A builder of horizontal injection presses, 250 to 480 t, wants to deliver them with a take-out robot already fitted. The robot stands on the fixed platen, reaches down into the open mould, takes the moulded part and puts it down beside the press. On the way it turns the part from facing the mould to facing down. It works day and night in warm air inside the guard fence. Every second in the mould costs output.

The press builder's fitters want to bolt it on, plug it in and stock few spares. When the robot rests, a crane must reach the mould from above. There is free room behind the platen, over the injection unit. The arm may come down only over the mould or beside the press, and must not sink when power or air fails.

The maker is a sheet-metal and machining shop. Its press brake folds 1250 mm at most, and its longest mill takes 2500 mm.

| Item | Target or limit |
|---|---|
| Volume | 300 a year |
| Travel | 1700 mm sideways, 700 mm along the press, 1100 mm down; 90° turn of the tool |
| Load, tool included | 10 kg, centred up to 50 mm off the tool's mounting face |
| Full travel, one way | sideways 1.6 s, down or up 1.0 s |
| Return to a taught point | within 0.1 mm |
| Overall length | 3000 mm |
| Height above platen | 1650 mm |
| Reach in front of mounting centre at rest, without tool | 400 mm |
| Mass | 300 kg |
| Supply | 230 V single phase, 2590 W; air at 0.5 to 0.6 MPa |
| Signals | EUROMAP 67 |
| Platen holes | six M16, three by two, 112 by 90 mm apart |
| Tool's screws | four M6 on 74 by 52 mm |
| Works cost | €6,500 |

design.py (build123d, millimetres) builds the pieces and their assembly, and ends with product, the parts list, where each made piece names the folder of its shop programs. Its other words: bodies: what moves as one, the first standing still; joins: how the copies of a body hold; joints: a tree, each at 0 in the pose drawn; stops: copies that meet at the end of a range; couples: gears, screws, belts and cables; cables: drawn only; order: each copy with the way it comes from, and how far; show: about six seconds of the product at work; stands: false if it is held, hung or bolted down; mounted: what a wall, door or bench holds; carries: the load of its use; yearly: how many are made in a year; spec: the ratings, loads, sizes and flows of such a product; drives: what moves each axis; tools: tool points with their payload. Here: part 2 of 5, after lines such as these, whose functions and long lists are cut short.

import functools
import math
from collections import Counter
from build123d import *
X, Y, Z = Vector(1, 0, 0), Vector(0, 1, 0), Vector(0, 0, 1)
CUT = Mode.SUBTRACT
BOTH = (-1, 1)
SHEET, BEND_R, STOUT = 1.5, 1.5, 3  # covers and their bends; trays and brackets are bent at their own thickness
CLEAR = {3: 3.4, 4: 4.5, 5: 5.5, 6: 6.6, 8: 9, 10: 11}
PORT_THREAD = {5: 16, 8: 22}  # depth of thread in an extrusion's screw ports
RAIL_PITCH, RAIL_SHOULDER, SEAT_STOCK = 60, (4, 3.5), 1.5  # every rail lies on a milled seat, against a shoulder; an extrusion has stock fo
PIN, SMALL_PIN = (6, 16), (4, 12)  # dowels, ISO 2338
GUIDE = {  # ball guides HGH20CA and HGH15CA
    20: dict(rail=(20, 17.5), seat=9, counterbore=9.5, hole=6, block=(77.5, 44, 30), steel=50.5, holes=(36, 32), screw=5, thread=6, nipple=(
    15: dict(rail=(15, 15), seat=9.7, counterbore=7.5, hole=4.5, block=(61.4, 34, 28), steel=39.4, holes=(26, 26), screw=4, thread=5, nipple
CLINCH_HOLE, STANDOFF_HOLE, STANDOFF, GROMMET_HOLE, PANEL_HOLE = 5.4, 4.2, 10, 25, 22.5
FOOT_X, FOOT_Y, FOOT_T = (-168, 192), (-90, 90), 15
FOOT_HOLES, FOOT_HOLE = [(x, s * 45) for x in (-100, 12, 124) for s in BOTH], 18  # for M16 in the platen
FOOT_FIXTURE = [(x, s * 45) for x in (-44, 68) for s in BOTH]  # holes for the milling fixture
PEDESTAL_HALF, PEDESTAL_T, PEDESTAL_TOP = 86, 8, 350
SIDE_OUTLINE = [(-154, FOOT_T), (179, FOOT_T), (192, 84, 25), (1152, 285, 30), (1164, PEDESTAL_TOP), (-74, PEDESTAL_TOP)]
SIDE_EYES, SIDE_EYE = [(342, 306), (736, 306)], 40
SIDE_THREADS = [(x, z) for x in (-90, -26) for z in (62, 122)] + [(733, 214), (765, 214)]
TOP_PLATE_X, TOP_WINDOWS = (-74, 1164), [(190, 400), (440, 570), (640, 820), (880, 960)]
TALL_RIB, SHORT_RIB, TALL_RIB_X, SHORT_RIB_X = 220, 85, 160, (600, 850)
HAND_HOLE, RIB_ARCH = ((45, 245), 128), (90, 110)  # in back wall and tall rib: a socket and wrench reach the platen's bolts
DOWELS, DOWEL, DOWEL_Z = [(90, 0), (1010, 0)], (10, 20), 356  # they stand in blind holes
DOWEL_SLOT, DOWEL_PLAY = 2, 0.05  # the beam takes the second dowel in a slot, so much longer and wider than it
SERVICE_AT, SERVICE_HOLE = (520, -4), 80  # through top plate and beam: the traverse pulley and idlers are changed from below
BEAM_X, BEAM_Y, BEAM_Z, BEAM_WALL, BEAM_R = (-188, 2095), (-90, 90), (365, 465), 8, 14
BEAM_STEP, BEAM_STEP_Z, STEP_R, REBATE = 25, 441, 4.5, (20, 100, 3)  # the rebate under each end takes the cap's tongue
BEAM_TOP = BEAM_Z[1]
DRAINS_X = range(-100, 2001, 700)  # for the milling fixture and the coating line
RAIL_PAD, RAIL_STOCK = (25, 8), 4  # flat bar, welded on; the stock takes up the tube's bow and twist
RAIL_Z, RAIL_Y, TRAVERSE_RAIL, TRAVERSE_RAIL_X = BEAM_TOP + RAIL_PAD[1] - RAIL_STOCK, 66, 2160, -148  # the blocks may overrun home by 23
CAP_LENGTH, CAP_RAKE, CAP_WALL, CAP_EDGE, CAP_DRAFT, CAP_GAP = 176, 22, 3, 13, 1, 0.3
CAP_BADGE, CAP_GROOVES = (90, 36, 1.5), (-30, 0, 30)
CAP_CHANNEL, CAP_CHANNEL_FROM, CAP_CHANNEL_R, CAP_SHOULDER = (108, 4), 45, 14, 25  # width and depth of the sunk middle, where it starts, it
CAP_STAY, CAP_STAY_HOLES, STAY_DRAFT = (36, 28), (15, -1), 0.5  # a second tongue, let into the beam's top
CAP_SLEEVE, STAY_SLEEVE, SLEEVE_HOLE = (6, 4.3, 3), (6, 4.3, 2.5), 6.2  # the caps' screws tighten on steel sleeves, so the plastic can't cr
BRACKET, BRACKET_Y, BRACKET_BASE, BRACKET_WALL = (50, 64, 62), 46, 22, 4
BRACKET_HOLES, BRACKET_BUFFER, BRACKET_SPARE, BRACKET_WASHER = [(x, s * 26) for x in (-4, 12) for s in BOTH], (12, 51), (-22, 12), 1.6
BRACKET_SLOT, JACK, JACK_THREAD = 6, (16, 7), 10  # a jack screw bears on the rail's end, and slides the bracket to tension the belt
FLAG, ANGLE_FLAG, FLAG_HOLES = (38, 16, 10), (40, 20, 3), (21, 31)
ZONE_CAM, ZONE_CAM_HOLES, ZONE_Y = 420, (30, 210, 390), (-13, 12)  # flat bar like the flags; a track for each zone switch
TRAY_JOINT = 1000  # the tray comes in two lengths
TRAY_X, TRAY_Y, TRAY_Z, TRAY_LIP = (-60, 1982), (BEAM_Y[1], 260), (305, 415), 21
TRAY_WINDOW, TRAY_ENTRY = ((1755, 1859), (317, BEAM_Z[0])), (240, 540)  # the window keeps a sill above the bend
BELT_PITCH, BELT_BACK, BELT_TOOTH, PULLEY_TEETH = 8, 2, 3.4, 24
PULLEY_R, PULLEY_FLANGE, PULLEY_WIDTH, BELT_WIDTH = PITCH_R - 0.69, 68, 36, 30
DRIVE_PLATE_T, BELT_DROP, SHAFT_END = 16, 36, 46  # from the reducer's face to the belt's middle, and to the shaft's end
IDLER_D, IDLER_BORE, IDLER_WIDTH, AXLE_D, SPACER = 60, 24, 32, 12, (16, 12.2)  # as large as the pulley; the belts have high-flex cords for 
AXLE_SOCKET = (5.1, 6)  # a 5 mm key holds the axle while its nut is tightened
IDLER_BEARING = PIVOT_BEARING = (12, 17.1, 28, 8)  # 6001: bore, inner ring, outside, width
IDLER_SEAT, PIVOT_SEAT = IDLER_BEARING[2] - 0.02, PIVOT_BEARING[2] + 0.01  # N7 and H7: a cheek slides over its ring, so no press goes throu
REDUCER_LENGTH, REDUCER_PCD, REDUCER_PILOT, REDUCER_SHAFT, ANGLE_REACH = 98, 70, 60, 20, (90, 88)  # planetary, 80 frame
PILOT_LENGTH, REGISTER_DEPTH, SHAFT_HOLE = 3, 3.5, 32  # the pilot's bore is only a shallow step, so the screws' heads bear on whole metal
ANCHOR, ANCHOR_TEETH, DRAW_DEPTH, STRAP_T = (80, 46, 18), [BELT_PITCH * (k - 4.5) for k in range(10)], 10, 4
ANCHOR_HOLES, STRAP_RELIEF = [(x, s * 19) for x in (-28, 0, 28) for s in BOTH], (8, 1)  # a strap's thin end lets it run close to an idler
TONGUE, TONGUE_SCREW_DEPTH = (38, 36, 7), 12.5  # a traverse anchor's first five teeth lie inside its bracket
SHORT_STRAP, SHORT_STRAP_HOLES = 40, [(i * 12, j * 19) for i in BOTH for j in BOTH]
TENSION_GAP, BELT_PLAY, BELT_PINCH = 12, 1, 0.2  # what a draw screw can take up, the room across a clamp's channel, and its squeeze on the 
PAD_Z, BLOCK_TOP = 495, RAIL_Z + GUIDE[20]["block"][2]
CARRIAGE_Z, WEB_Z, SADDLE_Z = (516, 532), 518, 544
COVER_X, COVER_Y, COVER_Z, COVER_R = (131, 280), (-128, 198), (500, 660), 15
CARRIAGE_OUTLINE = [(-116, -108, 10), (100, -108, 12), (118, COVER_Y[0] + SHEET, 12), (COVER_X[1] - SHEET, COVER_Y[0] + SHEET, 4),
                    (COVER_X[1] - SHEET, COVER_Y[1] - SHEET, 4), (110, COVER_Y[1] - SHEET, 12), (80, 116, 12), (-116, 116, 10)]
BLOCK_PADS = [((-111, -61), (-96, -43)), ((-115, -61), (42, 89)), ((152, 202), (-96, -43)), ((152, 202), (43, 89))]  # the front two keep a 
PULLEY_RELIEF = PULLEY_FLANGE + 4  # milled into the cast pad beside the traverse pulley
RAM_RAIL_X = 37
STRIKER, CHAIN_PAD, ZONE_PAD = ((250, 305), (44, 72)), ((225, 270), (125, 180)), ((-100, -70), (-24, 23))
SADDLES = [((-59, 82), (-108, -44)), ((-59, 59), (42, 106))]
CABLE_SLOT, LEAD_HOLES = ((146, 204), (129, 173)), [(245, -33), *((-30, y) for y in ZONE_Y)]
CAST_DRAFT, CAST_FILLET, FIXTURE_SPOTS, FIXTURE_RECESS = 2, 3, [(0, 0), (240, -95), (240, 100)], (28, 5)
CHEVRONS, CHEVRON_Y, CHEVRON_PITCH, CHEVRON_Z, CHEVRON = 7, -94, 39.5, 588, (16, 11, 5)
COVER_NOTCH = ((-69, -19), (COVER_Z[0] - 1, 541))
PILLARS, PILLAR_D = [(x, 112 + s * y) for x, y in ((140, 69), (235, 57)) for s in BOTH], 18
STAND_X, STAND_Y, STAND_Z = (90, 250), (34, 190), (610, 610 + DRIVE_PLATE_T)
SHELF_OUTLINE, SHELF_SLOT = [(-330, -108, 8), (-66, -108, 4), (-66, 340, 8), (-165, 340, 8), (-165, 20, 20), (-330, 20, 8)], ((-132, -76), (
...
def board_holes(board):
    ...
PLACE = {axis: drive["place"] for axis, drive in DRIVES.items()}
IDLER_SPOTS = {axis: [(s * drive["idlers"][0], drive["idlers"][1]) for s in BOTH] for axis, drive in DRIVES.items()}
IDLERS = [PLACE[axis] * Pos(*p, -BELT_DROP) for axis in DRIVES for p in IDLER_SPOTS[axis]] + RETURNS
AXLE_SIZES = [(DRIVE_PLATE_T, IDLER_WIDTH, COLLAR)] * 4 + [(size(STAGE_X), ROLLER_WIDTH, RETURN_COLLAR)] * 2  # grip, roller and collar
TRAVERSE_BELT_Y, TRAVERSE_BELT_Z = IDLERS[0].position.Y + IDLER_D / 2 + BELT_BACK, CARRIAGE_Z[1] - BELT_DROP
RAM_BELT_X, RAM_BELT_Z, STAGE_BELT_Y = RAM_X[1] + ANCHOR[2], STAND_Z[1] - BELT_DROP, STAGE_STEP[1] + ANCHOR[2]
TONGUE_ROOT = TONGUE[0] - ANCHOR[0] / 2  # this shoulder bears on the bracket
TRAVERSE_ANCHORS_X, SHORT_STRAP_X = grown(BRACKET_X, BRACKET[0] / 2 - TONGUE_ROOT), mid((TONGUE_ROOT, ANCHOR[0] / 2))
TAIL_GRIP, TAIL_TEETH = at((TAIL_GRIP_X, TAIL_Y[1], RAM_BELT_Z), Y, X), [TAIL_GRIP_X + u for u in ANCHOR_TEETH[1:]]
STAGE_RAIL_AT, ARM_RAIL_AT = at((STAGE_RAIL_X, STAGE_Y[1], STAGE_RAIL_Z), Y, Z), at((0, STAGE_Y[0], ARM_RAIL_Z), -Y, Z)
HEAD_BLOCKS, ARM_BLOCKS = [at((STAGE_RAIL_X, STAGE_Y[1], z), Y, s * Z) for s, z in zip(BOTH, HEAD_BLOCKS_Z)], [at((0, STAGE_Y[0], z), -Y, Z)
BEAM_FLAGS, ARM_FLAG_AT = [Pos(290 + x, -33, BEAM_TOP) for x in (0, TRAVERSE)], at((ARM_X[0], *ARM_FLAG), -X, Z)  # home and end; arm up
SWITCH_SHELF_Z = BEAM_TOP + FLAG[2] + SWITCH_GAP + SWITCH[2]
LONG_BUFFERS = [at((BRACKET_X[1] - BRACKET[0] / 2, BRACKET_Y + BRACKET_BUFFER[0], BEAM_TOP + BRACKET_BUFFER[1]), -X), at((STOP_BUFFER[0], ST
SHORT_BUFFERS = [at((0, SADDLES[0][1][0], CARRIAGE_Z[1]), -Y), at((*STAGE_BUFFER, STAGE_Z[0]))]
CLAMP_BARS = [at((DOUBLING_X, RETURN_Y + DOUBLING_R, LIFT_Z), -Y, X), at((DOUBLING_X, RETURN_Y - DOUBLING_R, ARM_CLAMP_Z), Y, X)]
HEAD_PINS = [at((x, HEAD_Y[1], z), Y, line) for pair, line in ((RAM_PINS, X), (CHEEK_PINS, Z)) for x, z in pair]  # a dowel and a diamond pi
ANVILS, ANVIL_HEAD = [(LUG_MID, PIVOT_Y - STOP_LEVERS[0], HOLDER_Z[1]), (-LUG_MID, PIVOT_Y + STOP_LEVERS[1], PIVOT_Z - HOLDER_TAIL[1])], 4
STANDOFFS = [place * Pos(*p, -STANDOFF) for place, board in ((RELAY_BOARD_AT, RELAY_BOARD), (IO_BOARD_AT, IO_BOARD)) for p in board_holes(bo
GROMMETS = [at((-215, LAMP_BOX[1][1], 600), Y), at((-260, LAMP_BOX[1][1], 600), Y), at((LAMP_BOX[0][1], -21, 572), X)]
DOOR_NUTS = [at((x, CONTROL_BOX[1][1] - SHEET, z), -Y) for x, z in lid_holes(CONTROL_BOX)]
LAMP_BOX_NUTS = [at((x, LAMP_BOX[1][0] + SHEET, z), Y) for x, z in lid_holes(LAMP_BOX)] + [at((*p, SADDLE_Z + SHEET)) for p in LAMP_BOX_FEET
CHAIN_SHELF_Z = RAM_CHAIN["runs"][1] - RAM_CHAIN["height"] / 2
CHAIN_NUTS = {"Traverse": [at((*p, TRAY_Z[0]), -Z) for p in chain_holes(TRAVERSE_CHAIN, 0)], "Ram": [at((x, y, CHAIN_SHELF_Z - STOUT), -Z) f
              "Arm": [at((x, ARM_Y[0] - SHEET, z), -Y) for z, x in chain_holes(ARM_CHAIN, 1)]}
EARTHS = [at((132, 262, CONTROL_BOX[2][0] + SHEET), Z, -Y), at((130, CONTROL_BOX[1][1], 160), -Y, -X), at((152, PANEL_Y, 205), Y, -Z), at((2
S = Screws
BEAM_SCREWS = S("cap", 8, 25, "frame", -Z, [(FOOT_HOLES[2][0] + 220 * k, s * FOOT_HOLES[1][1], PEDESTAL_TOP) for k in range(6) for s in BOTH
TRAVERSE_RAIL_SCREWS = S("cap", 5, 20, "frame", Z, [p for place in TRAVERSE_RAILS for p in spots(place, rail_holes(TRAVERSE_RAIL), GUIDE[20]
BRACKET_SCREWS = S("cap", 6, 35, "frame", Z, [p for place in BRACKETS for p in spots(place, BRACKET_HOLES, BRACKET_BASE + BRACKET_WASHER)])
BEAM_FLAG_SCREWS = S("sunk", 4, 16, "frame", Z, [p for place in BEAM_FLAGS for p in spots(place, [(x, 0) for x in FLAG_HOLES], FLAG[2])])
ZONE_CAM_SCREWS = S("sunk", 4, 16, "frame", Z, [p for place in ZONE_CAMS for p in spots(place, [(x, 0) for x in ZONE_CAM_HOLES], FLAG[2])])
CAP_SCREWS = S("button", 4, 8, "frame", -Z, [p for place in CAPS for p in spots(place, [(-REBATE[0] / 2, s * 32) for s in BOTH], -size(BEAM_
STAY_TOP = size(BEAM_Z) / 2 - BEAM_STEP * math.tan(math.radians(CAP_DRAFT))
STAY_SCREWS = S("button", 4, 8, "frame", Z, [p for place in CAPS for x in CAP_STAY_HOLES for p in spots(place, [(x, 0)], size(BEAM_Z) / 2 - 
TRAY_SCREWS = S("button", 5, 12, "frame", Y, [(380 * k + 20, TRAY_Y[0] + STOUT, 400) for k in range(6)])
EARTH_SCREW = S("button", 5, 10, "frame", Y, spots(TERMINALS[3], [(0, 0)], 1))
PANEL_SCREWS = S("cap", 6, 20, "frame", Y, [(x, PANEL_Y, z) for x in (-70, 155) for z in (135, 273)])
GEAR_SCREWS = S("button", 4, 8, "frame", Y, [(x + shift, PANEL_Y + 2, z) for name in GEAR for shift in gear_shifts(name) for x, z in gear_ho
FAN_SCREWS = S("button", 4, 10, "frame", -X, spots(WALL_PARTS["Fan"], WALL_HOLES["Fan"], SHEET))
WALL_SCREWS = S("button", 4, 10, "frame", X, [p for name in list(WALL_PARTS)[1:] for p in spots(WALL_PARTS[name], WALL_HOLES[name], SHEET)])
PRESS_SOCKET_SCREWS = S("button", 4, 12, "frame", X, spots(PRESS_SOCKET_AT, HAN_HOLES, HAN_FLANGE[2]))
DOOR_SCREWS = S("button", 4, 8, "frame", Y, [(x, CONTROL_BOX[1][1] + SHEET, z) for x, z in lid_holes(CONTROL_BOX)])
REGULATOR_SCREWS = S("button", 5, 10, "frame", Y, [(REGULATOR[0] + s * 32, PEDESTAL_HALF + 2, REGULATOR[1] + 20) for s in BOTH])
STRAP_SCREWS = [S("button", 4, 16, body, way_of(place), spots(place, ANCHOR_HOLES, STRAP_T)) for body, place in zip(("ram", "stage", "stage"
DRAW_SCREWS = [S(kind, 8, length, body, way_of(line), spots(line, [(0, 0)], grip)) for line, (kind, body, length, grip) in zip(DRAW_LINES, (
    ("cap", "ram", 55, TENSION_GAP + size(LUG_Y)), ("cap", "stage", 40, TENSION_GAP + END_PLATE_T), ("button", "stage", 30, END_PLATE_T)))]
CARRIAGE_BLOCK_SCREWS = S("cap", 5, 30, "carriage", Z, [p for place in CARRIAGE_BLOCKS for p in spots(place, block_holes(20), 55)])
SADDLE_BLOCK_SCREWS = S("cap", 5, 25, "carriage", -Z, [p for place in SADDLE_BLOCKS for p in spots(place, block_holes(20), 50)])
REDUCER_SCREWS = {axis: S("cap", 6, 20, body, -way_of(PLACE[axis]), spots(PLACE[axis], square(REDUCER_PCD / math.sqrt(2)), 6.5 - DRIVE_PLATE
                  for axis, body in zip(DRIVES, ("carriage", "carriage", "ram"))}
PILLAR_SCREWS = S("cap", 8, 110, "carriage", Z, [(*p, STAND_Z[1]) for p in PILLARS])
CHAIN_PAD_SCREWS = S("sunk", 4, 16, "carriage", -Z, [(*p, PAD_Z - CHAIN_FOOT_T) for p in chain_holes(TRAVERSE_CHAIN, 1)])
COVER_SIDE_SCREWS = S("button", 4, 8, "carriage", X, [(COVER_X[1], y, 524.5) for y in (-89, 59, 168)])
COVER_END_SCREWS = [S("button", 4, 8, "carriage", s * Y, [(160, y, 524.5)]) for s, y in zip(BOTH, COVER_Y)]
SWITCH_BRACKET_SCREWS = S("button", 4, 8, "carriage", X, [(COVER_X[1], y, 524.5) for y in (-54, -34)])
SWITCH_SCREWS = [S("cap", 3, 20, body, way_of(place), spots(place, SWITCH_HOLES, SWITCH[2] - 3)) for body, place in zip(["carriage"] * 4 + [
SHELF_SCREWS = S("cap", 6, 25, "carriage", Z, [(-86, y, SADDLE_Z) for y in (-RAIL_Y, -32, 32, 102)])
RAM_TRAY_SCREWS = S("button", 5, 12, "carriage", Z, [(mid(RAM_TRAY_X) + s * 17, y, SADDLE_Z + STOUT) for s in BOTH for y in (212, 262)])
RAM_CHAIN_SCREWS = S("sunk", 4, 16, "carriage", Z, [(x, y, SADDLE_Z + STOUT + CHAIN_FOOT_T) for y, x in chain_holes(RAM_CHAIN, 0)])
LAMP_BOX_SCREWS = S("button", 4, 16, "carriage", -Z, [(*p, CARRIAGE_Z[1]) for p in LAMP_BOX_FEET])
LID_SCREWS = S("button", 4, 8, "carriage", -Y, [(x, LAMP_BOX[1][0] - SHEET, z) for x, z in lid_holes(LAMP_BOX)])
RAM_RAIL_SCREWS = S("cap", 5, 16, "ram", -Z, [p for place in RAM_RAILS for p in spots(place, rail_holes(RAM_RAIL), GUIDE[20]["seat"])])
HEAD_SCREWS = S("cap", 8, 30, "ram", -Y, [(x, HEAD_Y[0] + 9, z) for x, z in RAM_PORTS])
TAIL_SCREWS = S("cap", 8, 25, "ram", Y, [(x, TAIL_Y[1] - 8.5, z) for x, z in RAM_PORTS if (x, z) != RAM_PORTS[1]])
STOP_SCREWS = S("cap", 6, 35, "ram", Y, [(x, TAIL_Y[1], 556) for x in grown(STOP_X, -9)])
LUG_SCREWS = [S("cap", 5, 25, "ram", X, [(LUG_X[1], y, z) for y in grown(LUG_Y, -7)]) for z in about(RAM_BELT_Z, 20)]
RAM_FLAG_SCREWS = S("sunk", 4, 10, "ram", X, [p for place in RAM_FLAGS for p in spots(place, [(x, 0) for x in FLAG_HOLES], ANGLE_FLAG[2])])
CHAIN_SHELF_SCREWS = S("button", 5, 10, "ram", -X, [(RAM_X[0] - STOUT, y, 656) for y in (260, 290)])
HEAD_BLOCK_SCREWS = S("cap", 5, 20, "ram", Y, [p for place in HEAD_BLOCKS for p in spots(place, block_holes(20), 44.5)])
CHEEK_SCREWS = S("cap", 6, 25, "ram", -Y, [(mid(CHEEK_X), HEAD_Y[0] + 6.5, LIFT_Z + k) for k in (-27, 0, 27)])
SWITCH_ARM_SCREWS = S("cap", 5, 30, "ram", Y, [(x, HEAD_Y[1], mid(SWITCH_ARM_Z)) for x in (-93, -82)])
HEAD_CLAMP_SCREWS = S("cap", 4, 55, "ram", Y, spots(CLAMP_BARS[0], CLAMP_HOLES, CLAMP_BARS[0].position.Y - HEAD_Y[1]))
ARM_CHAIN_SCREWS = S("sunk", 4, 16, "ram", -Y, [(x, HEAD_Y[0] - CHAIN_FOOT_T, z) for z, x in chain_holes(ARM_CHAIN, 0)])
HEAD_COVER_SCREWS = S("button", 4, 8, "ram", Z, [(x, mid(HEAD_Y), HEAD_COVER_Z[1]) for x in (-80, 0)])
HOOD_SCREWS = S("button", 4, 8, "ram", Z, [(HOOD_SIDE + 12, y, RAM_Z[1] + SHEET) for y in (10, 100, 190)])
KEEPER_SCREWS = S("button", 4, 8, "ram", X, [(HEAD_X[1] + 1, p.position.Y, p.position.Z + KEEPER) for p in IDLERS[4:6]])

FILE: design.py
VALVE_SCREWS = S("button", 4, 8, "ram", Z, [(mid(VALVES[0]), y, RAM_Z[1] + 3) for y in grown(VALVES[1], 6)])

STAGE_RAIL_SCREWS = S("cap", 5, 16, "stage", Y, spots(STAGE_RAIL_AT, rail_holes(STAGE_RAIL), GUIDE[20]["seat"]))
ARM_RAIL_SCREWS = S("cap", 4, 16, "stage", -Y, spots(ARM_RAIL_AT, rail_holes(ARM_RAIL, ARM_RAIL_END), GUIDE[15]["seat"]))
END_PLATE_SCREWS = [S("cap", 5, 25, "stage", way, [(*p, z) for p in STAGE_PORTS]) for way, z in zip((-Z, Z), grown(STAGE_Z, END_PLATE_T))]
GUARD_SIDE_Y, GUARD_FRONT_X = (-232, -189), (30, 46)
GUARD_SIDE_SCREWS = S("button", 4, 8, "stage", X, [(GUARD_X[1], y, z) for y in GUARD_SIDE_Y for z in grown(STAGE_Z, END_PLATE_T / 2)])
GUARD_FRONT_SCREWS = S("button", 4, 8, "stage", -Y, [(x, GUARD_Y[0], z) for x in GUARD_FRONT_X for z in grown(STAGE_Z, END_PLATE_T / 2)])
TARGET_SCREW = S("cap", 8, 45, "stage", Z, [(*STAGE_TARGET, STAGE_Z[0] - END_PLATE_T + 45)])
RETURN_SCREW = S("cap", 5, 100, "stage", Z, [(0, RETURN_Y, STAGE_Z[1] + END_PLATE_T)])  # draws the upper axle up its slot

ARM_BLOCK_SCREWS = S("cap", 4, 16, "arm", -Y, [p for place in ARM_BLOCKS for p in spots(place, block_holes(15), STAGE_Y[0] - ARM_ROOM[1][1])])
SHIELD_SCREWS = S("button", 4, 6, "arm", -Y, [(0, ARM_Y[0] - SHEET, z + s * 13) for z in ARM_BLOCKS_Z for s in BOTH])
ARM_CAP_SCREW = S("sunk", 4, 10, "arm", -X, [(ARM_X[0], BORE_Y, ARM_Z[1] - ARM_CAP[1] / 2)])
ARM_CLAMP_Y = (-264, RETURN_Y - DOUBLING_R - DOUBLING_T)
ARM_CLAMP_SCREWS, ARM_STOP_SCREWS = (S("cap", 5, 35, "arm", X, [(ARM_X[1] + 25, ARM_Y[1] - 6, z + k) for k in (-26, 0, 26)]) for z in (ARM_CLAMP_Z, ARM_BLOCKS_Z[0]))
ARM_FLAG_SCREWS = S("sunk", 4, 16, "arm", -X, spots(ARM_FLAG_AT, [(x, 0) for x in FLAG_HOLES], FLAG[2]))
ARM_BAR_SCREWS = S("cap", 4, 45, "arm", -Y, spots(CLAMP_BARS[1], CLAMP_HOLES, ARM_CLAMP_Y[0] - CLAMP_BARS[1].position.Y))
SHIELD_CHAIN_SCREWS = S("sunk", 4, 8, "arm", Y, [(x, ARM_Y[0] + CHAIN_FOOT_T, z) for z, x in chain_holes(ARM_CHAIN, 1)])
SPIGOT_SCREWS = [S("sunk", 4, 10, "arm", s * X, [(s * ARM_X[1], BORE_Y + k, z) for k in (-13, 13) for z in (411, 430)]) for s in BOTH]
TONGUE_SCREWS = [S("sunk", 5, 16, "arm", s * X, [(s * WRIST_FACE, ARM_MID + k, mid((TONGUE_Z, FLANGE_Z[0]))) for k in (-14, 14)]) for s in BOTH]
# These four are tightened last: until then the cylinder floats in their holes, and lines up with the rack.
CYLINDER_SCREWS = S("cap", 8, 45, "arm", Z, [(x, ARM_MID + y, FLANGE_Z[1] - 9) for x, y in square(CYLINDER_HOLES)])
GUIDE_SCREWS = [S("sunk", 4, 16, "arm", s * X, [(s * WRIST_FACE, y, z) for y in (-292, mid(BACK_Y)) for z in (226, 242)]) for s in BOTH]
MANIFOLD_SCREWS = S("cap", 4, 20, "arm", Y, [(0, MANIFOLD[1][1], z) for z in grown(MANIFOLD[2], -4)])
SENSOR_BOX_SCREWS = S("cap", 4, 25, "arm", -X, [(SENSOR_BOX[0][0], mid(SENSOR_BOX[1]), z) for z in grown(SENSOR_BOX[2], -7)])
ANVIL_BOLTS = S("hex", 6, 12, "wrist", Z, ANVILS)  # steel faces for the shock absorbers
RACK_SCREW = S("button", 10, 16, "rack", -Z, [(0, ARM_MID, RACK_Z[1] - RACK_WEB)])
TOOL_SCREWS = S("sunk", 6, 20, "wrist", -Y, [(0, TOOL_Y, TOOL_Z + s * 10) for s in BOTH])


# ======================================================================== pedestal and beam

def make_foot_plate():
    with BuildPart() as foot:
        with BuildSketch():
            add(patch(FOOT_X, FOOT_Y, 3))
            with Locations(*FOOT_HOLES):
                Circle(FOOT_HOLE / 2, mode=CUT)
            with Locations(*FOOT_FIXTURE):
                Circle(CLEAR[8] / 2, mode=CUT)
        extrude(amount=FOOT_T)
    return foot.part


def make_front_side_plate():
    with BuildPart() as plate:
        prism(front(PEDESTAL_T - PEDESTAL_HALF), outline(SIDE_OUTLINE), PEDESTAL_T)
        rods([(x, -PEDESTAL_HALF, z) for x, z in SIDE_EYES], Y, SIDE_EYE, PEDESTAL_T, CUT)
        threads([(x, -PEDESTAL_HALF, z) for x, z in SIDE_THREADS], Y, 5, PEDESTAL_T, through=True)
    return plate.part


def make_rear_side_plate():
    with BuildPart() as plate:
        prism(front(PEDESTAL_HALF), outline(SIDE_OUTLINE), PEDESTAL_T)
        rods([(x, PEDESTAL_HALF, z) for x, z in SIDE_EYES], -Y, SIDE_EYE, PEDESTAL_T, CUT)
        PANEL_SCREWS.tap(through=20)
        REGULATOR_SCREWS.tap(through=12)
        EARTH_SCREW.tap(through=10)
    return plate.part


def service_hole():
    return Pos(SERVICE_AT) * Face(Wire.make_circle(SERVICE_HOLE / 2))


def make_top_plate():
    with BuildPart() as plate:
        with BuildSketch(plan(PEDESTAL_TOP)):
            add(patch(TOP_PLATE_X, about(0, 2 * PEDESTAL_HALF), 2))
            add([patch(x, about(0, 64), 16) for x in TOP_WINDOWS], mode=CUT)
            add(service_hole(), mode=CUT)
        extrude(amount=BEAM_Z[0] - PEDESTAL_TOP)
        BEAM_SCREWS.clear()
        rods([(*p, DOWEL_Z - 2) for p in DOWELS], Z, DOWEL[0], DOWEL[1], CUT)
    return plate.part


def web(height, opening=None):
    """A plate that stands between the side plates, with its corners cut back for the welds."""
    half, notch = PEDESTAL_HALF - PEDESTAL_T, 10
    with BuildPart() as plate:
        with BuildSketch():
            Polygon((0, notch - half), (notch, -half), (height - notch, -half), (height, notch - half),
                    (height, half - notch), (height - notch, half), (notch, half), (0, half - notch), align=None)
            if opening:
                add(opening, mode=CUT)
        extrude(amount=PEDESTAL_T)
    return plate.part


BACK_SLOPE = (Vector(SIDE_OUTLINE[-1][0], 0, PEDESTAL_TOP) - Vector(SIDE_OUTLINE[0][0], 0, FOOT_T)).normalized()


def make_back_wall():
    return web(340, patch(HAND_HOLE[0], about(0, HAND_HOLE[1]), 16))


def make_tall_rib():
    return web(TALL_RIB, patch(about(TALL_RIB, 2 * RIB_ARCH[0]), about(0, RIB_ARCH[1]), 30))


def make_short_rib():
    return web(SHORT_RIB)


def beam_steps():
    return [patch(about(end, 2 * BEAM_STEP), (BEAM_Z[0] - 10, BEAM_STEP_Z), STEP_R) for end in BEAM_X]


def beam_rebates():
    return [patch(about(end, 2 * (BEAM_STEP + REBATE[0])), about(0, REBATE[1]), 9) for end in BEAM_X]


def stay_rebates():
    return [patch(about(end, 2 * CAP_STAY[0]), about(0, CAP_STAY[1]), 6) for end in BEAM_X]


def pad_seat():
    """The rail's seat on its pad; the shoulder is on the inner side."""
    half = GUIDE[20]["rail"][0] / 2
    return patch(about(0, TRAVERSE_RAIL + 24), (-half - 4, half), 6)


def make_rail_pad():
    edge, seat = -GUIDE[20]["rail"][0] / 2, RAIL_Z - BEAM_TOP
    with BuildPart() as pad:
        block(about(0, TRAVERSE_RAIL), (edge, edge + RAIL_PAD[0]), (0, seat + RAIL_SHOULDER[1]))
        prism(plan(seat), pad_seat(), RAIL_STOCK, CUT)
        rods([(x - TRAVERSE_RAIL / 2, 0, 0) for x, _ in rail_holes(TRAVERSE_RAIL)], Z, CLEAR[5], seat, CUT)
    return pad.part


def dowel_slot():
    """It lies along the beam, so the second dowel only keeps the beam from turning about the first."""
    x, y = DOWELS[1]
    return slit(*((end, y) for end in about(x, DOWEL_SLOT)), DOWEL[0] + DOWEL_PLAY)


def make_beam():
    with BuildPart() as beam:
        with BuildSketch(flank(BEAM_X[0])):
            add(patch(BEAM_Y, BEAM_Z, BEAM_R))
            add(patch(grown(BEAM_Y, -BEAM_WALL), grown(BEAM_Z, -BEAM_WALL), BEAM_R - BEAM_WALL), mode=CUT)
        extrude(amount=size(BEAM_X))
        prism(front(BEAM_Y[1]), beam_steps(), size(BEAM_Y), CUT)
        prism(plan(BEAM_Z[0]), beam_rebates(), REBATE[2], CUT)
        prism(plan(BEAM_TOP), stay_rebates(), -REBATE[2], CUT)
        prism(plan(BEAM_Z[0]), service_hole(), size(BEAM_Z), CUT)
        for screws, depth in ((TRAVERSE_RAIL_SCREWS, 24), (BRACKET_SCREWS, 35), (BEAM_FLAG_SCREWS, 20), (ZONE_CAM_SCREWS, 20), (BEAM_SCREWS, 25), (CAP_SCREWS, 10),
                              (STAY_SCREWS, 10), (TRAY_SCREWS, 13)):
            screws.tap(through=depth)
        rods([(*DOWELS[0], BEAM_Z[0])], Z, DOWEL[0], BEAM_WALL, CUT)
        prism(plan(BEAM_Z[0]), dowel_slot(), BEAM_WALL, CUT)
        rods([(x, 0, BEAM_Z[0]) for x in DRAINS_X], Z, CLEAR[6], size(BEAM_Z), CUT)
    return beam.part


CAP_FACE = Plane((CAP_LENGTH - size(BEAM_Z) / 2 * math.tan(math.radians(CAP_RAKE)), 0, 0), x_dir=Y, z_dir=X.rotate(Axis.Y, CAP_RAKE))


@functools.cache
def cap_middle(out):
    """In x and z: the sunk middle of the cap, which runs over its top, end and underside; grown by out."""
    half, depth, rake = size(BEAM_Z) / 2, CAP_CHANNEL[1], math.radians(CAP_RAKE)
    fall = depth / (CAP_LENGTH - CAP_CHANNEL_FROM) + math.tan(math.radians(CAP_DRAFT))
    top = half - CAP_CHANNEL_FROM * (math.tan(math.radians(CAP_DRAFT)) - fall) + out * math.hypot(1, fall)  # at x = 0
    end = CAP_FACE.origin.X + (out - depth) / math.cos(rake)  # at z = 0
    corners = [(end + s * top * math.tan(rake)) / (1 + s * fall * math.tan(rake)) for s in BOTH]
    return outline([(-10, -top - 10 * fall), *((x, s * (top - x * fall), CAP_CHANNEL_R + out) for s, x in zip(BOTH, corners)), (-10, top + 10 * fall)])


@functools.cache
def cap_body(inset):
    """The end cap's outside, or the room inside it: drawn along x, with a raked and rounded end, and a sunk middle between two cheeks."""
    floor, side = CAP_CHANNEL[0] / 2, size(BEAM_Y) / 2 + 5
    with BuildPart() as body:
        for x in (0, CAP_LENGTH + 10):
            less = inset + x * math.tan(math.radians(CAP_DRAFT))
            with BuildSketch(flank(x)):
                RectangleRounded(size(BEAM_Y) - 2 * less, size(BEAM_Z) - 2 * less, BEAM_R + 1 - inset)
        loft(ruled=True)
        split(bisect_by=CAP_FACE.offset(-inset), keep=Keep.BOTTOM)
        fillet(body.faces().sort_by(Axis.X)[-1].edges(), CAP_EDGE - inset)
        loft([front(y) * cap_middle((abs(y) - floor) * math.tan(math.radians(CAP_SHOULDER)) - inset) for y in (-side, -floor, floor, side)], ruled=True, mode=Mode.INTERSECT)
    return body.part


def cap_notch(reach):
    """What lies on the beam's side of the stepped joint, in x and z."""
    step = BEAM_STEP_Z - mid(BEAM_Z) - CAP_GAP
    return outline([(-reach, -reach), (0, -reach), (0, step - 3, STEP_R), (BEAM_STEP, step), (BEAM_STEP, reach), (-reach, reach)])


def cap_moulding():
    half = size(BEAM_Z) / 2
    with BuildPart() as cap:
        add(cap_body(0))
        add(cap_body(CAP_WALL), mode=CUT)
        prism(front(size(BEAM_Y)), cap_notch(100), 2 * size(BEAM_Y), CUT)
        with BuildSketch(front(50)):  # the tongue, drafted on all four sides
            Polygon((1 - REBATE[0], 0.2 - half), (2, -half), (2, REBATE[2] - half), (1 - REBATE[0], REBATE[2] - 0.2 - half), align=None)
        tongue = extrude(amount=100, mode=Mode.PRIVATE)
        add(tongue & Solid.extrude(plan(-half) * outline([(1 - REBATE[0], -47, 8), (2, -49), (2, 49), (1 - REBATE[0], 47, 8)]), Z * REBATE[2]))
        tip, floor, half_stay = BEAM_STEP - CAP_STAY[0] + 1, half - REBATE[2], CAP_STAY[1] / 2 - 0.5
        less = (BEAM_STEP - tip) * math.tan(math.radians(STAY_DRAFT))
        with BuildSketch(front(50)):  # the stay, likewise
            Polygon((tip, floor + less), (BEAM_STEP, floor), (BEAM_STEP, STAY_TOP), (tip, STAY_TOP - less), align=None)
        stay = extrude(amount=100, mode=Mode.PRIVATE)
        add(stay & Solid.extrude(plan(0) * outline([(tip, 1 - half_stay, 6), (BEAM_STEP, -half_stay), (BEAM_STEP, half_stay), (tip, half_stay - 1, 6)]), Z * half))
        # The sunk badge, and three grooves above and below it
        sunk, (wide, high, deep) = CAP_FACE.offset(-CAP_CHANNEL[1]), CAP_BADGE
        prism(sunk.offset(0.2 - CAP_WALL), patch(about(0, wide + 6), about(0, high + 6), 9), -deep - 0.2, taper=30)  # the wall follows it inside
        prism(sunk.offset(-deep), patch(about(0, wide), about(0, high), 6), deep + 0.2, CUT, taper=-30)
        prism(sunk.offset(-1), [slit((y, s * 25), (y, s * 44), 4) for y in CAP_GROOVES for s in BOTH], 1.2, CUT, taper=-30)
    return cap.part


def make_end_cap():
    moulding = cap_moulding()
    with BuildPart() as cap:
        add(moulding)
        rods([(-REBATE[0] / 2, s * 32, -size(BEAM_Z) / 2) for s in BOTH], Z, SLEEVE_HOLE, REBATE[2], CUT)
        rods([(x, 0, size(BEAM_Z) / 2) for x in CAP_STAY_HOLES], -Z, SLEEVE_HOLE, REBATE[2], CUT)
    return cap.part


def bracket_slots():
    return [slit((x - BRACKET_SLOT / 2, y), (x + BRACKET_SLOT / 2, y), CLEAR[6]) for x, y in BRACKET_HOLES]


def bracket_bays(beyond=0):
    return [patch(about(0, BRACKET[0] - 2 * BRACKET_WALL), about(s * (BRACKET[1] / 2 + beyond), 25 + 2 * beyond), 5.5) for s in BOTH]

def make_end_bracket():
    """Carries a buffer. Its window holds the belt in the grooves of the anchor's tongue."""
    long, wide, high = BRACKET
    belt_y, belt_z = TRAVERSE_BELT_Y - BRACKET_Y, TRAVERSE_BELT_Z - BEAM_TOP
    with BuildPart() as bracket:
        with BuildSketch():
            RectangleRounded(long, wide, 2)
        extrude(amount=high)
        prism(plan(BRACKET_BASE), bracket_bays(), high, CUT)
        prism(flank(-long / 2), patch(grown((belt_y - BELT_BACK, belt_y + TONGUE[2]), 0.1), about(belt_z, TONGUE[1] + 8), 3.5), long, CUT)
        prism(plan(0), bracket_slots(), BRACKET_BASE, CUT)
        rods([(-long / 2, *JACK)], X, CLEAR[6], long - JACK_THREAD, CUT)
        threads([(long / 2, *JACK)], -X, 6, JACK_THREAD, through=True)
        rods([(long / 2, *BRACKET_SPARE)], -X, CLEAR[6], BRACKET_WALL, CUT)
        for s in BOTH:
            threads([(s * long / 2, *BRACKET_BUFFER)], -s * X, 6, 14)
            threads([(s * long / 2, belt_y + TONGUE_SCREW_DEPTH, belt_z)], -s * X, 5, 11)
    return bracket.part


def belt_grooves(teeth, v=0):
    """For the belt's teeth."""
    return [slit((u, v - 14), (u, v + 14), 5) for u in teeth]


def make_belt_anchor():
    long, wide, thick = ANCHOR
    with BuildPart() as anchor:
        block(about(0, long), about(0, wide), (-thick, 0))
        prism(plan(-BELT_TOOTH - 0.1), belt_grooves(ANCHOR_TEETH), BELT_TOOTH + 1, CUT)
        threads([(*p, 0) for p in ANCHOR_HOLES], -Z, 4, thick, through=True)
        threads([(long / 2, 0, -DRAW_DEPTH)], -X, 8, 28)
    return anchor.part


def tongue_section():
    return patch(about(0, TONGUE[1]), (-TONGUE[2], 0))


def make_tongue_anchor():
    """The belt's pull seats its shoulder on the bracket; one screw keeps it there."""
    long, wide, thick = ANCHOR
    with BuildPart() as anchor:
        block((TONGUE_ROOT, long / 2), about(0, wide), (-thick, 0))
        prism(flank(-long / 2), tongue_section(), TONGUE[0])
        prism(plan(-BELT_TOOTH - 0.1), belt_grooves(ANCHOR_TEETH), BELT_TOOTH + 1, CUT)
        threads([(SHORT_STRAP_X + x, y, 0) for x, y in SHORT_STRAP_HOLES], -Z, 4, thick, through=True)
        rods([(TONGUE_ROOT, 0, -TONGUE_SCREW_DEPTH)], X, CLEAR[5], long, CUT)
    return anchor.part


def belt_channel(length, width):
    """Along x; the lands beside it close on the other half of a clamp once the belt's back is squeezed."""
    return patch(about(0, length + 20), about(0, width + BELT_PLAY), 6.5)


def strap(length, holes):
    with BuildSketch(plan(-BELT_BACK)) as blank:
        RectangleRounded(length, ANCHOR[1] + 1, 2)
        with Locations(*holes):
            Circle(CLEAR[4] / 2, mode=CUT)
    extrude(blank.sketch, STRAP_T + BELT_BACK)
    prism(plan(-BELT_PINCH), belt_channel(length, BELT_WIDTH), -BELT_BACK, CUT)


def strap_relief():
    return patch(about(-ANCHOR[0] / 2, 2 * STRAP_RELIEF[0]), about(0, IDLER_WIDTH + 6), 3.5)


def make_belt_strap():
    with BuildPart() as long_strap:
        strap(ANCHOR[0], ANCHOR_HOLES)
        prism(plan(STRAP_RELIEF[1]), strap_relief(), STRAP_T, CUT)
    return long_strap.part


def make_short_strap():
    with BuildPart() as short_strap:
        strap(SHORT_STRAP, SHORT_STRAP_HOLES)
    return short_strap.part


def flat_flag(length, holes):
    with BuildPart() as flag:
        block((0, length), about(0, FLAG[1]), (0, FLAG[2]))
        countersinks([(x, 0, FLAG[2]) for x in holes], -Z, 4, FLAG[2])
    return flag.part


def make_flag():
    return flat_flag(FLAG[0], FLAG_HOLES)


def make_zone_cam():
    """The arm may go down only while a zone switch sees one, so a broken lead stops it."""
    return flat_flag(ZONE_CAM, ZONE_CAM_HOLES)


def make_ram_flag():
    """An angle, whose short leg passes over the switch and under the belt."""
    long, short, wall = ANGLE_FLAG
    with BuildPart() as flag:
        block((0, long), about(0, FLAG[1]), (0, wall))
        block((0, wall), about(0, FLAG[1]), (0, short))
        countersinks([(x, 0, wall) for x in FLAG_HOLES], -Z, 4, wall)
    return flag.part


def tray_length(x):
    prism(flank(x[0]), bent([(TRAY_Y[0], TRAY_Z[1]), (TRAY_Y[0], TRAY_Z[0]), (TRAY_Y[1], TRAY_Z[0]), (TRAY_Y[1], TRAY_Z[0] + TRAY_LIP)], STOUT, STOUT), size(x))
    TRAY_SCREWS.clear()


def make_traverse_tray():
    with BuildPart() as tray:
        tray_length((TRAY_X[0], TRAY_JOINT))
        prism(plan(TRAY_Z[0]), patch(TRAY_ENTRY, grown(TRAVERSE_CHAIN["across"], 2), 10), STOUT, CUT)  # the cables' way in
        panel_holes(CHAIN_NUTS["Traverse"], CLINCH_HOLE, STOUT)
    return tray.part


def make_outer_tray():
    with BuildPart() as tray:
        tray_length((TRAY_JOINT + 1, TRAY_X[1]))
        prism(front(TRAY_Y[0] + STOUT), patch(*TRAY_WINDOW, 2), STOUT, CUT)
    return tray.part


# ======================================================================== boxes and boards

def case(x, y, z):
    """A case's back, at y[0], and its two ends; it is open at y[1]."""
    prism(plan(z[0]), bent([(x[0], y[1]), (x[0], y[0]), (x[1], y[0]), (x[1], y[1])][::1 if y[1] > y[0] else -1]), size(z))


def case_panel(x, y, z):
    """The floor or roof, at z[0], that is welded into a case, with a lip for the lid's nuts."""
    (x0, x1), out, up = grown(x, -SHEET), math.copysign(1, size(y)), math.copysign(1, size(z))
    back, knee = y[0] + out * SHEET, y[1] - out * LIP
    prism(flank(x0), bent([(knee, z[0]), (y[1], z[0]), (y[1], z[0] + up * LIP)][::int(out * up)]), x1 - x0)
    prism(plan(z[0]), outline([(x0, knee), (x0, back, BEND_R), (x1, back, BEND_R), (x1, knee)]), up * SHEET)


def panel_holes(places, d, depth=SHEET):
    """Holes through the sheet that these parts stand on."""
    for place in places:
        rods([place.position], -way_of(place), d, depth, CUT)


def make_control_box():
    x, y, z = CONTROL_BOX
    with BuildPart() as box:
        case(x, y, z)
        for screws in (PANEL_SCREWS, FAN_SCREWS, WALL_SCREWS, PRESS_SOCKET_SCREWS):
            screws.clear()
        prism(flank(x[0]), [slit((FAN[0] - w, FAN[1] + k), (FAN[0] + w, FAN[1] + k), 6) for k, w in ((-27, 18), (-18, 27), (-9, 31), (0, 33), (9, 31), (18, 27), (27, 18))], SHEET, CUT)
        with BuildSketch(flank(x[1] - SHEET)):
            add(slit((CABLE_EXIT[0] - 32, CABLE_EXIT[1]), (CABLE_EXIT[0] + 32, CABLE_EXIT[1]), 20))
            add([patch(about(BREAKER[0], 37), about(BREAKER[1], 46), 1), patch(*map(about, PRESS_SOCKET, HAN_CUTOUT), 4)])
            with Locations(FENCE_SOCKET):
                Circle(8.25)
            with Locations(PENDANT_SOCKET):
                Circle(12.5)
            with Locations(MAINS_GLAND):
                Circle(8.25)
        extrude(amount=SHEET, mode=CUT)
    return box.part


def make_control_box_floor():
    with BuildPart() as floor:
        case_panel(*CONTROL_BOX)
        panel_holes(DOOR_NUTS[::2], CLINCH_HOLE)
        panel_holes(EARTHS[:1], EARTH_STUD[0])
        rods([p.position for p in STANDOFFS[:6]], Z, STANDOFF_HOLE, SHEET, CUT)
    return floor.part


def make_control_box_roof():
    x, y, z = CONTROL_BOX
    with BuildPart() as roof:
        case_panel(x, y, z[::-1])
        panel_holes(DOOR_NUTS[1::2], CLINCH_HOLE)
    return roof.part


def make_control_door():
    x, y, z = CONTROL_BOX
    with BuildPart() as door:
        with BuildSketch(front(y[1] + SHEET)):
            add(patch(x, z, 3))
            add([slit((u, 165), (u + 30, 245), 5) for u in range(-270, -110, 16)], mode=CUT)
            with Locations(STOP_BUTTON, RESET_BUTTON):
                Circle(PANEL_HOLE / 2, mode=CUT)
        extrude(amount=SHEET)
        DOOR_SCREWS.clear()
        panel_holes(EARTHS[1:2], EARTH_STUD[0])
    return door.part


def make_mounting_plate():
    with BuildPart() as plate:
        prism(front(PANEL_Y), patch(PANEL_X, PANEL_Z, 4), PANEL_T)
        PANEL_SCREWS.clear()
        GEAR_SCREWS.tap(through=8)
        panel_holes(EARTHS[2:3], EARTH_STUD[0], PANEL_T)
    return plate.part


def make_lamp_box():
    x, y, z = LAMP_BOX
    with BuildPart() as box:
        case(x, y[::-1], z)
        panel_holes(GROMMETS, GROMMET_HOLE)
        rods([p.position for p in STANDOFFS[6:]], -Y, STANDOFF_HOLE, SHEET, CUT)
    return box.part


def make_lamp_box_floor():
    x, y, z = LAMP_BOX
    with BuildPart() as floor:
        case_panel(x, y[::-1], z)
        panel_holes(LAMP_BOX_NUTS[:4:2] + LAMP_BOX_NUTS[4:], CLINCH_HOLE)
    return floor.part


def make_lamp_box_roof():
    x, y, z = LAMP_BOX
    with BuildPart() as roof:
        case_panel(x, y[::-1], z[::-1])
        panel_holes(LAMP_BOX_NUTS[1:4:2], CLINCH_HOLE)
    return roof.part


def make_lamp_box_lid():
    x, y, z = LAMP_BOX
    with BuildPart() as lid:
        with BuildSketch(front(y[0])):
            add(patch(x, z, 3))
            with Locations(LAMP, BUZZER):
                Circle(PANEL_HOLE / 2, mode=CUT)
        extrude(amount=SHEET)
        LID_SCREWS.clear()
    return lid.part


def bare_board(board):
    with BuildPart() as laminate:
        with BuildSketch():
            Rectangle(*board)
            with Locations(*board_holes(board)):
                Circle(1.6, mode=CUT)
        extrude(amount=BOARD_T)
    return laminate.part


def make_relay_board():
    """The press's signals, the hard-wired contact for mould area free, and the relay for the vertical brake."""
    return bare_board(RELAY_BOARD)


def make_io_board():
    """Reads the switches and works the valves, lamp and buzzer; speaks RS-485 with the controller."""
    return bare_board(IO_BOARD)


# ======================================================================== carriage

def drive_seat(axis, idlers=True):
    """The reducer's register, shaft hole and screws, and the idler axles' holes, in a plate 16 thick."""
    place, down = PLACE[axis], -way_of(PLACE[axis])
    rods([place.position], down, REDUCER_PILOT, REGISTER_DEPTH, CUT)
    rods([place.position], down, SHAFT_HOLE, DRIVE_PLATE_T, CUT)
    REDUCER_SCREWS[axis].clear(sink=6.5)
    if idlers:
        rods(spots(place, IDLER_SPOTS[axis]), down, AXLE_D, DRIVE_PLATE_T, CUT)


DRIVE_PAD, WEB_BLANK = (about(PLACE["traverse"].position.X, 156), about(-4, 70)), ((-200, 400), (-200, 300))


def carriage_underside(stock=0):
    """The web and what stands under it as cast: drafted pads with a fillet at the root, longer by stock."""
    pads = BLOCK_PADS + [STRIKER, CHAIN_PAD, ZONE_PAD]
    with BuildPart() as web_:
        prism(plan(WEB_Z), patch(*WEB_BLANK), CARRIAGE_Z[1] + stock - WEB_Z)
        prism(plan(WEB_Z), [patch(*pad, 6) for pad in pads], PAD_Z - stock - WEB_Z, taper=CAST_DRAFT)
        fillet([edge for wire in web_.faces().sort_by(SortBy.AREA)[-2].inner_wires() for edge in wire.edges()], CAST_FILLET)
        prism(plan(WEB_Z), patch(*DRIVE_PAD, 8), CARRIAGE_Z[0] - stock - WEB_Z, taper=30)
        d, deep = FIXTURE_RECESS
        with Locations(*[(*p, CARRIAGE_Z[1] - deep) for p in FIXTURE_SPOTS]):
            Cone(d / 2, d / 2 + 2, 2 * deep, align=(Align.CENTER, Align.CENTER, Align.MIN), mode=CUT)
    return web_.part


def block_seats():
    """Milled into the pads; the front ones stop at the blocks' datum side."""
    datum = -RAIL_Y - GUIDE[20]["block"][1] / 2
    return [patch(grown(x, 12), (datum if y[0] < 0 else y[0] - 4, y[1] + 4), 9) for x, y in BLOCK_PADS]


def make_carriage():
    underside = carriage_underside()
    with BuildPart() as carriage:
        add(underside)
        prism(plan(CARRIAGE_Z[0]), Face(patch(*WEB_BLANK).outer_wire(), [outline(CARRIAGE_OUTLINE).outer_wire()]), size(CARRIAGE_Z), CUT)
        rods([(*p, WEB_Z) for p in FIXTURE_SPOTS], Z, CLEAR[6], size(CARRIAGE_Z), CUT)
        prism(plan(CARRIAGE_Z[1]), [patch(*saddle, 5) for saddle in SADDLES], SADDLE_Z - CARRIAGE_Z[1])
        prism(plan(PAD_Z), block_seats(), BLOCK_TOP - PAD_Z, CUT)
        drive_seat("traverse")
        rods([PLACE["traverse"].position - Z * size(CARRIAGE_Z)], -Z, PULLEY_RELIEF, CARRIAGE_Z[0] - PAD_Z, CUT)
        prism(plan(WEB_Z), patch(*CABLE_SLOT, 10), 20, CUT)
        rods([(*p, CARRIAGE_Z[0]) for p in LEAD_HOLES], Z, 14, 20, CUT)
        CARRIAGE_BLOCK_SCREWS.clear(sink=10)
        SADDLE_BLOCK_SCREWS.clear(sink=6)
        PILLAR_SCREWS.tap(through=140)
        SHELF_SCREWS.tap(through=50)
        for screws in (CHAIN_PAD_SCREWS, COVER_SIDE_SCREWS, *COVER_END_SCREWS, SWITCH_BRACKET_SCREWS, *SWITCH_SCREWS[1:4]):
            screws.tap()
        threads([SHORT_BUFFERS[0].position], Y, 6, 14)
    return carriage.part


def roller_profile(d, width):
    """Radius and z of one end of a roller on two 6001 bearings, from the bore to the rim."""
    r, half, seat, deep = d / 2, width / 2, IDLER_SEAT / 2, IDLER_BEARING[3]
    return [(IDLER_BORE / 2, half - deep), (seat, half - deep), (seat, half - 0.5), (seat + 0.5, half), (r - 0.5, half), (r, half - 0.5)]


def make_idler():
    end = roller_profile(IDLER_D, IDLER_WIDTH)
    with BuildPart() as idler:
        turned([(u, -v) for u, v in end] + end[::-1])
    return idler.part


def make_return_roller():
    """Its flanges keep the doubling belt on."""
    end = roller_profile(ROLLER_FLANGE, ROLLER_WIDTH) + [(ROLLER_FLANGE / 2, ROLLER_TRACK / 2), (ROLLER_D / 2, ROLLER_TRACK / 2)]
    with BuildPart() as roller:
        turned([(u, -v) for u, v in end] + end[::-1])
    return roller.part


def axle_profile(grip, width, collar):
    """Radius and z from the clip's end to the M10 end; z = 0 is the collar's seat."""
    r, clip = AXLE_D / 2 - 0.005, -collar[0][1] - width - 0.05
    steps = [(d / 2, -z) for (d, near), (_, far) in zip(collar, collar[1:] + [(0, 0)]) for z in (near, far)]
    return [(r - 0.5, clip - 2.95), (r, clip - 2.45), (r, clip - 1.25), (5, clip - 1.25), (5, clip), (r, clip), (r, steps[0][1]), *steps,
            (r, 0), (r, grip - 3.5), (r - 0.5, grip - 3), (5, grip - 3), (5, grip + 12), (4, grip + 13)]


def axle(sizes):
    profile = axle_profile(*sizes)
    turned([(0, profile[0][1]), *profile, (0, profile[-1][1])])
    rods([(0, 0, profile[0][1])], Z, 5, AXLE_SOCKET[1] + 2, CUT)
    prism(plan(profile[0][1]), hexagon(AXLE_SOCKET[0]), AXLE_SOCKET[1], CUT)


def make_idler_axle():
    with BuildPart() as pin:
        axle(AXLE_SIZES[0])
    return pin.part


def make_return_axle():
    """Its wide collar spans the slot, and its cross thread takes the screw that tensions the doubling belt."""
    with BuildPart() as pin:
        axle(AXLE_SIZES[-1])
        threads([(0, -AXLE_D / 2, STAGE_X[1])], Y, 5, AXLE_D, through=True)
    return pin.part


def make_head_axle():
    """Ground bar, h6, with a thread to pull it out by."""
    r, long = AXLE_D / 2, size(HEAD_AXLE_X)
    with BuildPart() as pin:
        turned([(0, 0), (r - 0.5, 0), (r, 0.5), (r, long - 0.5), (r - 0.5, long), (0, long)])
        threads([(0, 0, long)], -Z, 6, 12)
    return pin.part


def sleeve(outside, bore, length):
    with BuildPart() as bush:
        with BuildSketch():
            Circle(outside / 2)
            Circle(bore / 2, mode=CUT)
        extrude(amount=length)
    return bush.part


def make_inner_spacer():
    """Between the inner rings of an idler's bearings."""
    return sleeve(*SPACER, IDLER_WIDTH - 2 * IDLER_BEARING[3])


def make_roller_spacer():
    return sleeve(*SPACER, ROLLER_WIDTH - 2 * IDLER_BEARING[3])


def make_pillar():
    return sleeve(PILLAR_D, CLEAR[8], STAND_Z[0] - CARRIAGE_Z[1])


def make_drive_plate():
    drive, other = PLACE["crosswise"].position, PLACE["traverse"].position
    with BuildPart() as plate:
        with BuildSketch(plan(STAND_Z[0])):
            add(patch(STAND_X, STAND_Y, 6))
            add([patch(about(other.X, 34), about(STAND_Y[0], 30), 7), patch(about(drive.X, 38), about(STAND_Y[1], 76), 7)], mode=CUT)  # for the motors' cables
        extrude(amount=DRIVE_PLATE_T)
        drive_seat("crosswise")
        PILLAR_SCREWS.clear()
    return plate.part


def make_carriage_cover():
    (x0, x1), (y0, y1), (z0, z1) = COVER_X, COVER_Y, COVER_Z
    sill, room, knee = CARRIAGE_Z[0] + 0.5, BEND_R + SHEET, COVER_R + SHEET + 1
    run, rise, width = CHEVRON
    with BuildPart() as cover:
        # Front, top and back
        prism(flank(x0), bent([(y1, sill), (y1, z1, COVER_R), (y0, z1, COVER_R), (y0, z0)]), x1 - x0 - room - SHEET)
        # The side, folded down from the top
        prism(front(y1 - knee), bent([(x1, z1 - 2 * room), (x1, z1), (x1 - 3 * room, z1)]), y1 - y0 - 2 * knee)
        with BuildSketch(flank(x1 - SHEET)):
            notch, (_, top) = COVER_NOTCH
            add(outline([(y0, z0), (notch[0], z0), (notch[0], top, 5), (notch[1], top, 5), (notch[1], sill), (y1, sill), (y1, z1 - knee), (y1 - 7, z1 - 5),
                         (y0 + 7, z1 - 5), (y0, z1 - knee)]))
            for k in range(CHEVRONS):
                y = CHEVRON_Y + k * CHEVRON_PITCH
                add([slit((y, CHEVRON_Z + s * rise), (y + run, CHEVRON_Z), width) for s in BOTH], mode=CUT)
        extrude(amount=SHEET)
        # One bay for the two drives and their cables
        first, second = (PLACE[axis].position for axis in ("traverse", "crosswise"))
        prism(plan(z1 - SHEET), [patch((x0 - 10, p.X + 43), (p.Y - 43, second.Y + 55), 5) for p in (first, second)], SHEET, CUT)
        for screws in (COVER_SIDE_SCREWS, *COVER_END_SCREWS):
            screws.clear()
    return cover.part


def make_switch_bracket():
    x, y = COVER_X[1] - SHEET, grown(COVER_NOTCH[0], -3)
    with BuildPart() as bracket:
        prism(front(y[1]), bent([(x, 537), (x, SWITCH_SHELF_Z), (x + 28, SWITCH_SHELF_Z)]), size(y))
        prism(flank(x), [slit((p.Y, p.Z - 5), (p.Y, p.Z + 5), CLEAR[4]) for p in SWITCH_BRACKET_SCREWS.seats], SHEET, CUT)
        SWITCH_SCREWS[0].clear()
    return bracket.part


def make_shelf():
    """Carries the lamp box and the ram chain's tray"""
    with BuildPart() as shelf:
        with BuildSketch(plan(CARRIAGE_Z[1])):
            add(outline(SHELF_OUTLINE))
            add([patch(*SHELF_SLOT, 8), patch((-292, -228), (-80, -20), 12), patch((-190, -115), (-85, -45), 12)], mode=CUT)
        extrude(amount=SADDLE_Z - CARRIAGE_Z[1])
        SHELF_SCREWS.clear()
        LAMP_BOX_SCREWS.clear()
        RAM_TRAY_SCREWS.tap(through=16)
        RAM_CHAIN_SCREWS.tap(through=21)
    return shelf.part


def make_ram_tray():
    (x0, x1), top = RAM_TRAY_X, SADDLE_Z + RAM_TRAY_LIP
    with BuildPart() as tray:
        prism(front(RAM_TRAY_Y[1]), bent([(x0, top), (x0, SADDLE_Z), (x1, SADDLE_Z), (x1, top)], STOUT, STOUT), size(RAM_TRAY_Y))
        RAM_TRAY_SCREWS.clear()
        RAM_CHAIN_SCREWS.clear()
    return tray.part


# ======================================================================== ram and head

def ram_section(stock=0):
    """The ram's extrusion in x, z: a box with a bead round each screw port, and a shoulder for each rail."""
    x, z = grown(RAM_X, -RAM_WALLS["side"]), (RAM_Z[0] + RAM_WALLS["floor"], RAM_Z[1] - RAM_WALLS["roof"])
    (floor_x, floor_z), (wall_x, wall_z), bead = RAM_PORTS[1], RAM_PORTS[3], 8
    right = [(floor_x - bead, z[0], 1), (floor_x - bead, floor_z + bead, 6), (floor_x + bead, floor_z + bead, 6), (floor_x + bead, z[0], 1), (x[1], z[0], RAM_WALLS["corner"]),
             (x[1], wall_z - bead, 2), (wall_x - bead, wall_z - bead, 6), (wall_x - bead, wall_z + bead, 6), (x[1], wall_z + bead, 2), (x[1], z[1], 2)]
    with BuildSketch() as section:
        add(patch(RAM_X, RAM_Z, 2))
        add([face for s in BOTH for face in rail_seat(20, s * RAM_RAIL_X, RAM_Z[0], -s, -1, stock)])
        add(outline(right + [(-u, v, r) for u, v, r in right[::-1]]), mode=CUT)
        with Locations(*RAM_PORTS):
            Circle(3.4, mode=CUT)
    return section.face()


def ram_notch():
    """Room for the lower idler"""
    return patch(about(0, 44), about(RAM_Y[0], 48), 7)


def make_ram():
    section = ram_section()
    with BuildPart() as ram:
        prism(front(RAM_Y[1]), section, size(RAM_Y))
        rods([(RAM_X[0], y, RAM_EYE_Z) for y in RAM_EYES], X, RAM_EYE, size(RAM_X), CUT)
        prism(plan(RAM_Z[1] - RAM_WALLS["roof"]), ram_notch(), RAM_WALLS["roof"], CUT)
        for screws, depth in ((RAM_RAIL_SCREWS, 19), (LUG_SCREWS[1], 26), (RAM_FLAG_SCREWS, 17), (CHAIN_SHELF_SCREWS, 11), (HOOD_SCREWS, 9), (VALVE_SCREWS, 10)):
            screws.tap(through=depth)
        LUG_SCREWS[0].tap()
        pin_holes(HEAD_PINS[:2], PIN)
        threads([(RAM_X[0], *p) for p in HOOD_POSTS], X, 6, RAM_WALLS["side"], through=True)
        for screws, y in zip((HEAD_SCREWS, TAIL_SCREWS), RAM_Y):
            threads([(p.X, y, p.Z) for p in screws.seats], -screws.way, 8, PORT_THREAD[8], through=True)
    return ram.part


def make_ram_tail():
    """Closes the ram; the belt turns round its ear and is clamped in nine grooves behind."""
    ear, reach = about(RAM_BELT_Z, 34), RAM_BELT_X - BELT_TOOTH
    with BuildPart() as tail:
        with BuildSketch(front(TAIL_Y[1])):
            add(outline([(RAM_X[0], RAM_Z[0], 2), (-20, RAM_Z[0], 7), (-20, 544, 4), (RAM_X[1], 544, 4), (RAM_X[1], ear[0], 4), (reach, ear[0]), (reach, ear[1]),
                         (RAM_X[1], ear[1], 4), (RAM_X[1], RAM_Z[1], 2), (RAM_X[0], RAM_Z[1], 2)]))
        extrude(amount=size(TAIL_Y))
        prism(front(TAIL_Y[1]), belt_grooves(TAIL_TEETH, RAM_BELT_Z), BELT_TOOTH + 0.1, CUT)
        prism(front(TAIL_Y[1]), patch((TAIL_STEP, reach + 10), grown(ear, 10)), BELT_TOOTH, CUT)
        fillet(tail.edges().filter_by(Axis.Z).group_by(Axis.X)[-1].sort_by(Axis.Y)[-1], TAIL_R)
        TAIL_SCREWS.clear(sink=9)
        STOP_SCREWS.clear()
        STRAP_SCREWS[3].tap(through=22)
    return tail.part


def make_ram_stop():
    with BuildPart() as stop:
        prism(front(STOP_Y[1]), outline([(STOP_X[0], STOP_Z[0], 8), (STOP_X[1], STOP_Z[0], 8), (STOP_X[1], STOP_Z[1]), (STOP_X[0], STOP_Z[1])]), size(STOP_Y))
        STOP_SCREWS.tap(through=40)
        threads([LONG_BUFFERS[1].position], Y, 6, size(STOP_Y), through=True)
    return stop.part


def make_tension_lug():
    with BuildPart() as lug:
        block(LUG_X, LUG_Y, LUG_Z)
        for screws in (*LUG_SCREWS, DRAW_SCREWS[0]):
            screws.clear()
    return lug.part


def make_chain_shelf():
    """Carries the moving end of the ram's chain"""
    y = (RAM_CHAIN["ends"][1] - 2, RAM_CHAIN["ends"][1] + 52)
    with BuildPart() as shelf:
        prism(front(y[1]), bent([(RAM_X[0], 646), (RAM_X[0], CHAIN_SHELF_Z), (RAM_CHAIN["across"][0], CHAIN_SHELF_Z)], STOUT, STOUT), size(y))
        CHAIN_SHELF_SCREWS.clear()
        panel_holes(CHAIN_NUTS["Ram"], CLINCH_HOLE, STOUT)
    return shelf.part

def make_head_plate():
    (x0, x1), (z0, z1) = HEAD_X, HEAD_Z
    with BuildPart() as plate:
        with BuildSketch(front(HEAD_Y[1])):
            add(outline([(x0, z0, 4), (-15, z0, 7), (-15, 522, 4), (15, 522, 4), (15, z0, 7), (x1, z0, 4), (x1, z1, 2), (x0, z1, 4)]))  # the tab meets the ram's buffer
            add([patch(HEAD_WINDOW_X, sorted(LIFT_Z + s * k for k in HEAD_WINDOW), 7) for s in BOTH], mode=CUT)
        extrude(amount=size(HEAD_Y))
        rods([(x1, p.position.Y, p.position.Z) for p in IDLERS[4:6]], -X, AXLE_D, x1 - HEAD_AXLE_X[0] + 0.2, CUT)
        rods([(48, HEAD_Y[0], 708)], Y, 9, size(HEAD_Y), CUT)  # for the switch's lead
        HEAD_SCREWS.clear(sink=9)
        HEAD_BLOCK_SCREWS.clear(sink=6)
        CHEEK_SCREWS.clear(sink=7)
        HEAD_CLAMP_SCREWS.clear()
        SWITCH_ARM_SCREWS.clear()
        pin_holes(HEAD_PINS, PIN)
        collar_seats(HEAD_PINS[1::2], PIN, -1)
        for screws in (ARM_CHAIN_SCREWS, HEAD_COVER_SCREWS, KEEPER_SCREWS, SWITCH_SCREWS[4]):
            screws.tap()
    return plate.part


def make_switch_arm():
    """Holds the arm-up switch beside the arm itself."""
    with BuildPart() as arm:
        prism(plan(SWITCH_ARM_Z[0]), outline(SWITCH_ARM), size(SWITCH_ARM_Z))
        SWITCH_ARM_SCREWS.tap()
        SWITCH_SCREWS[5].tap()
    return arm.part
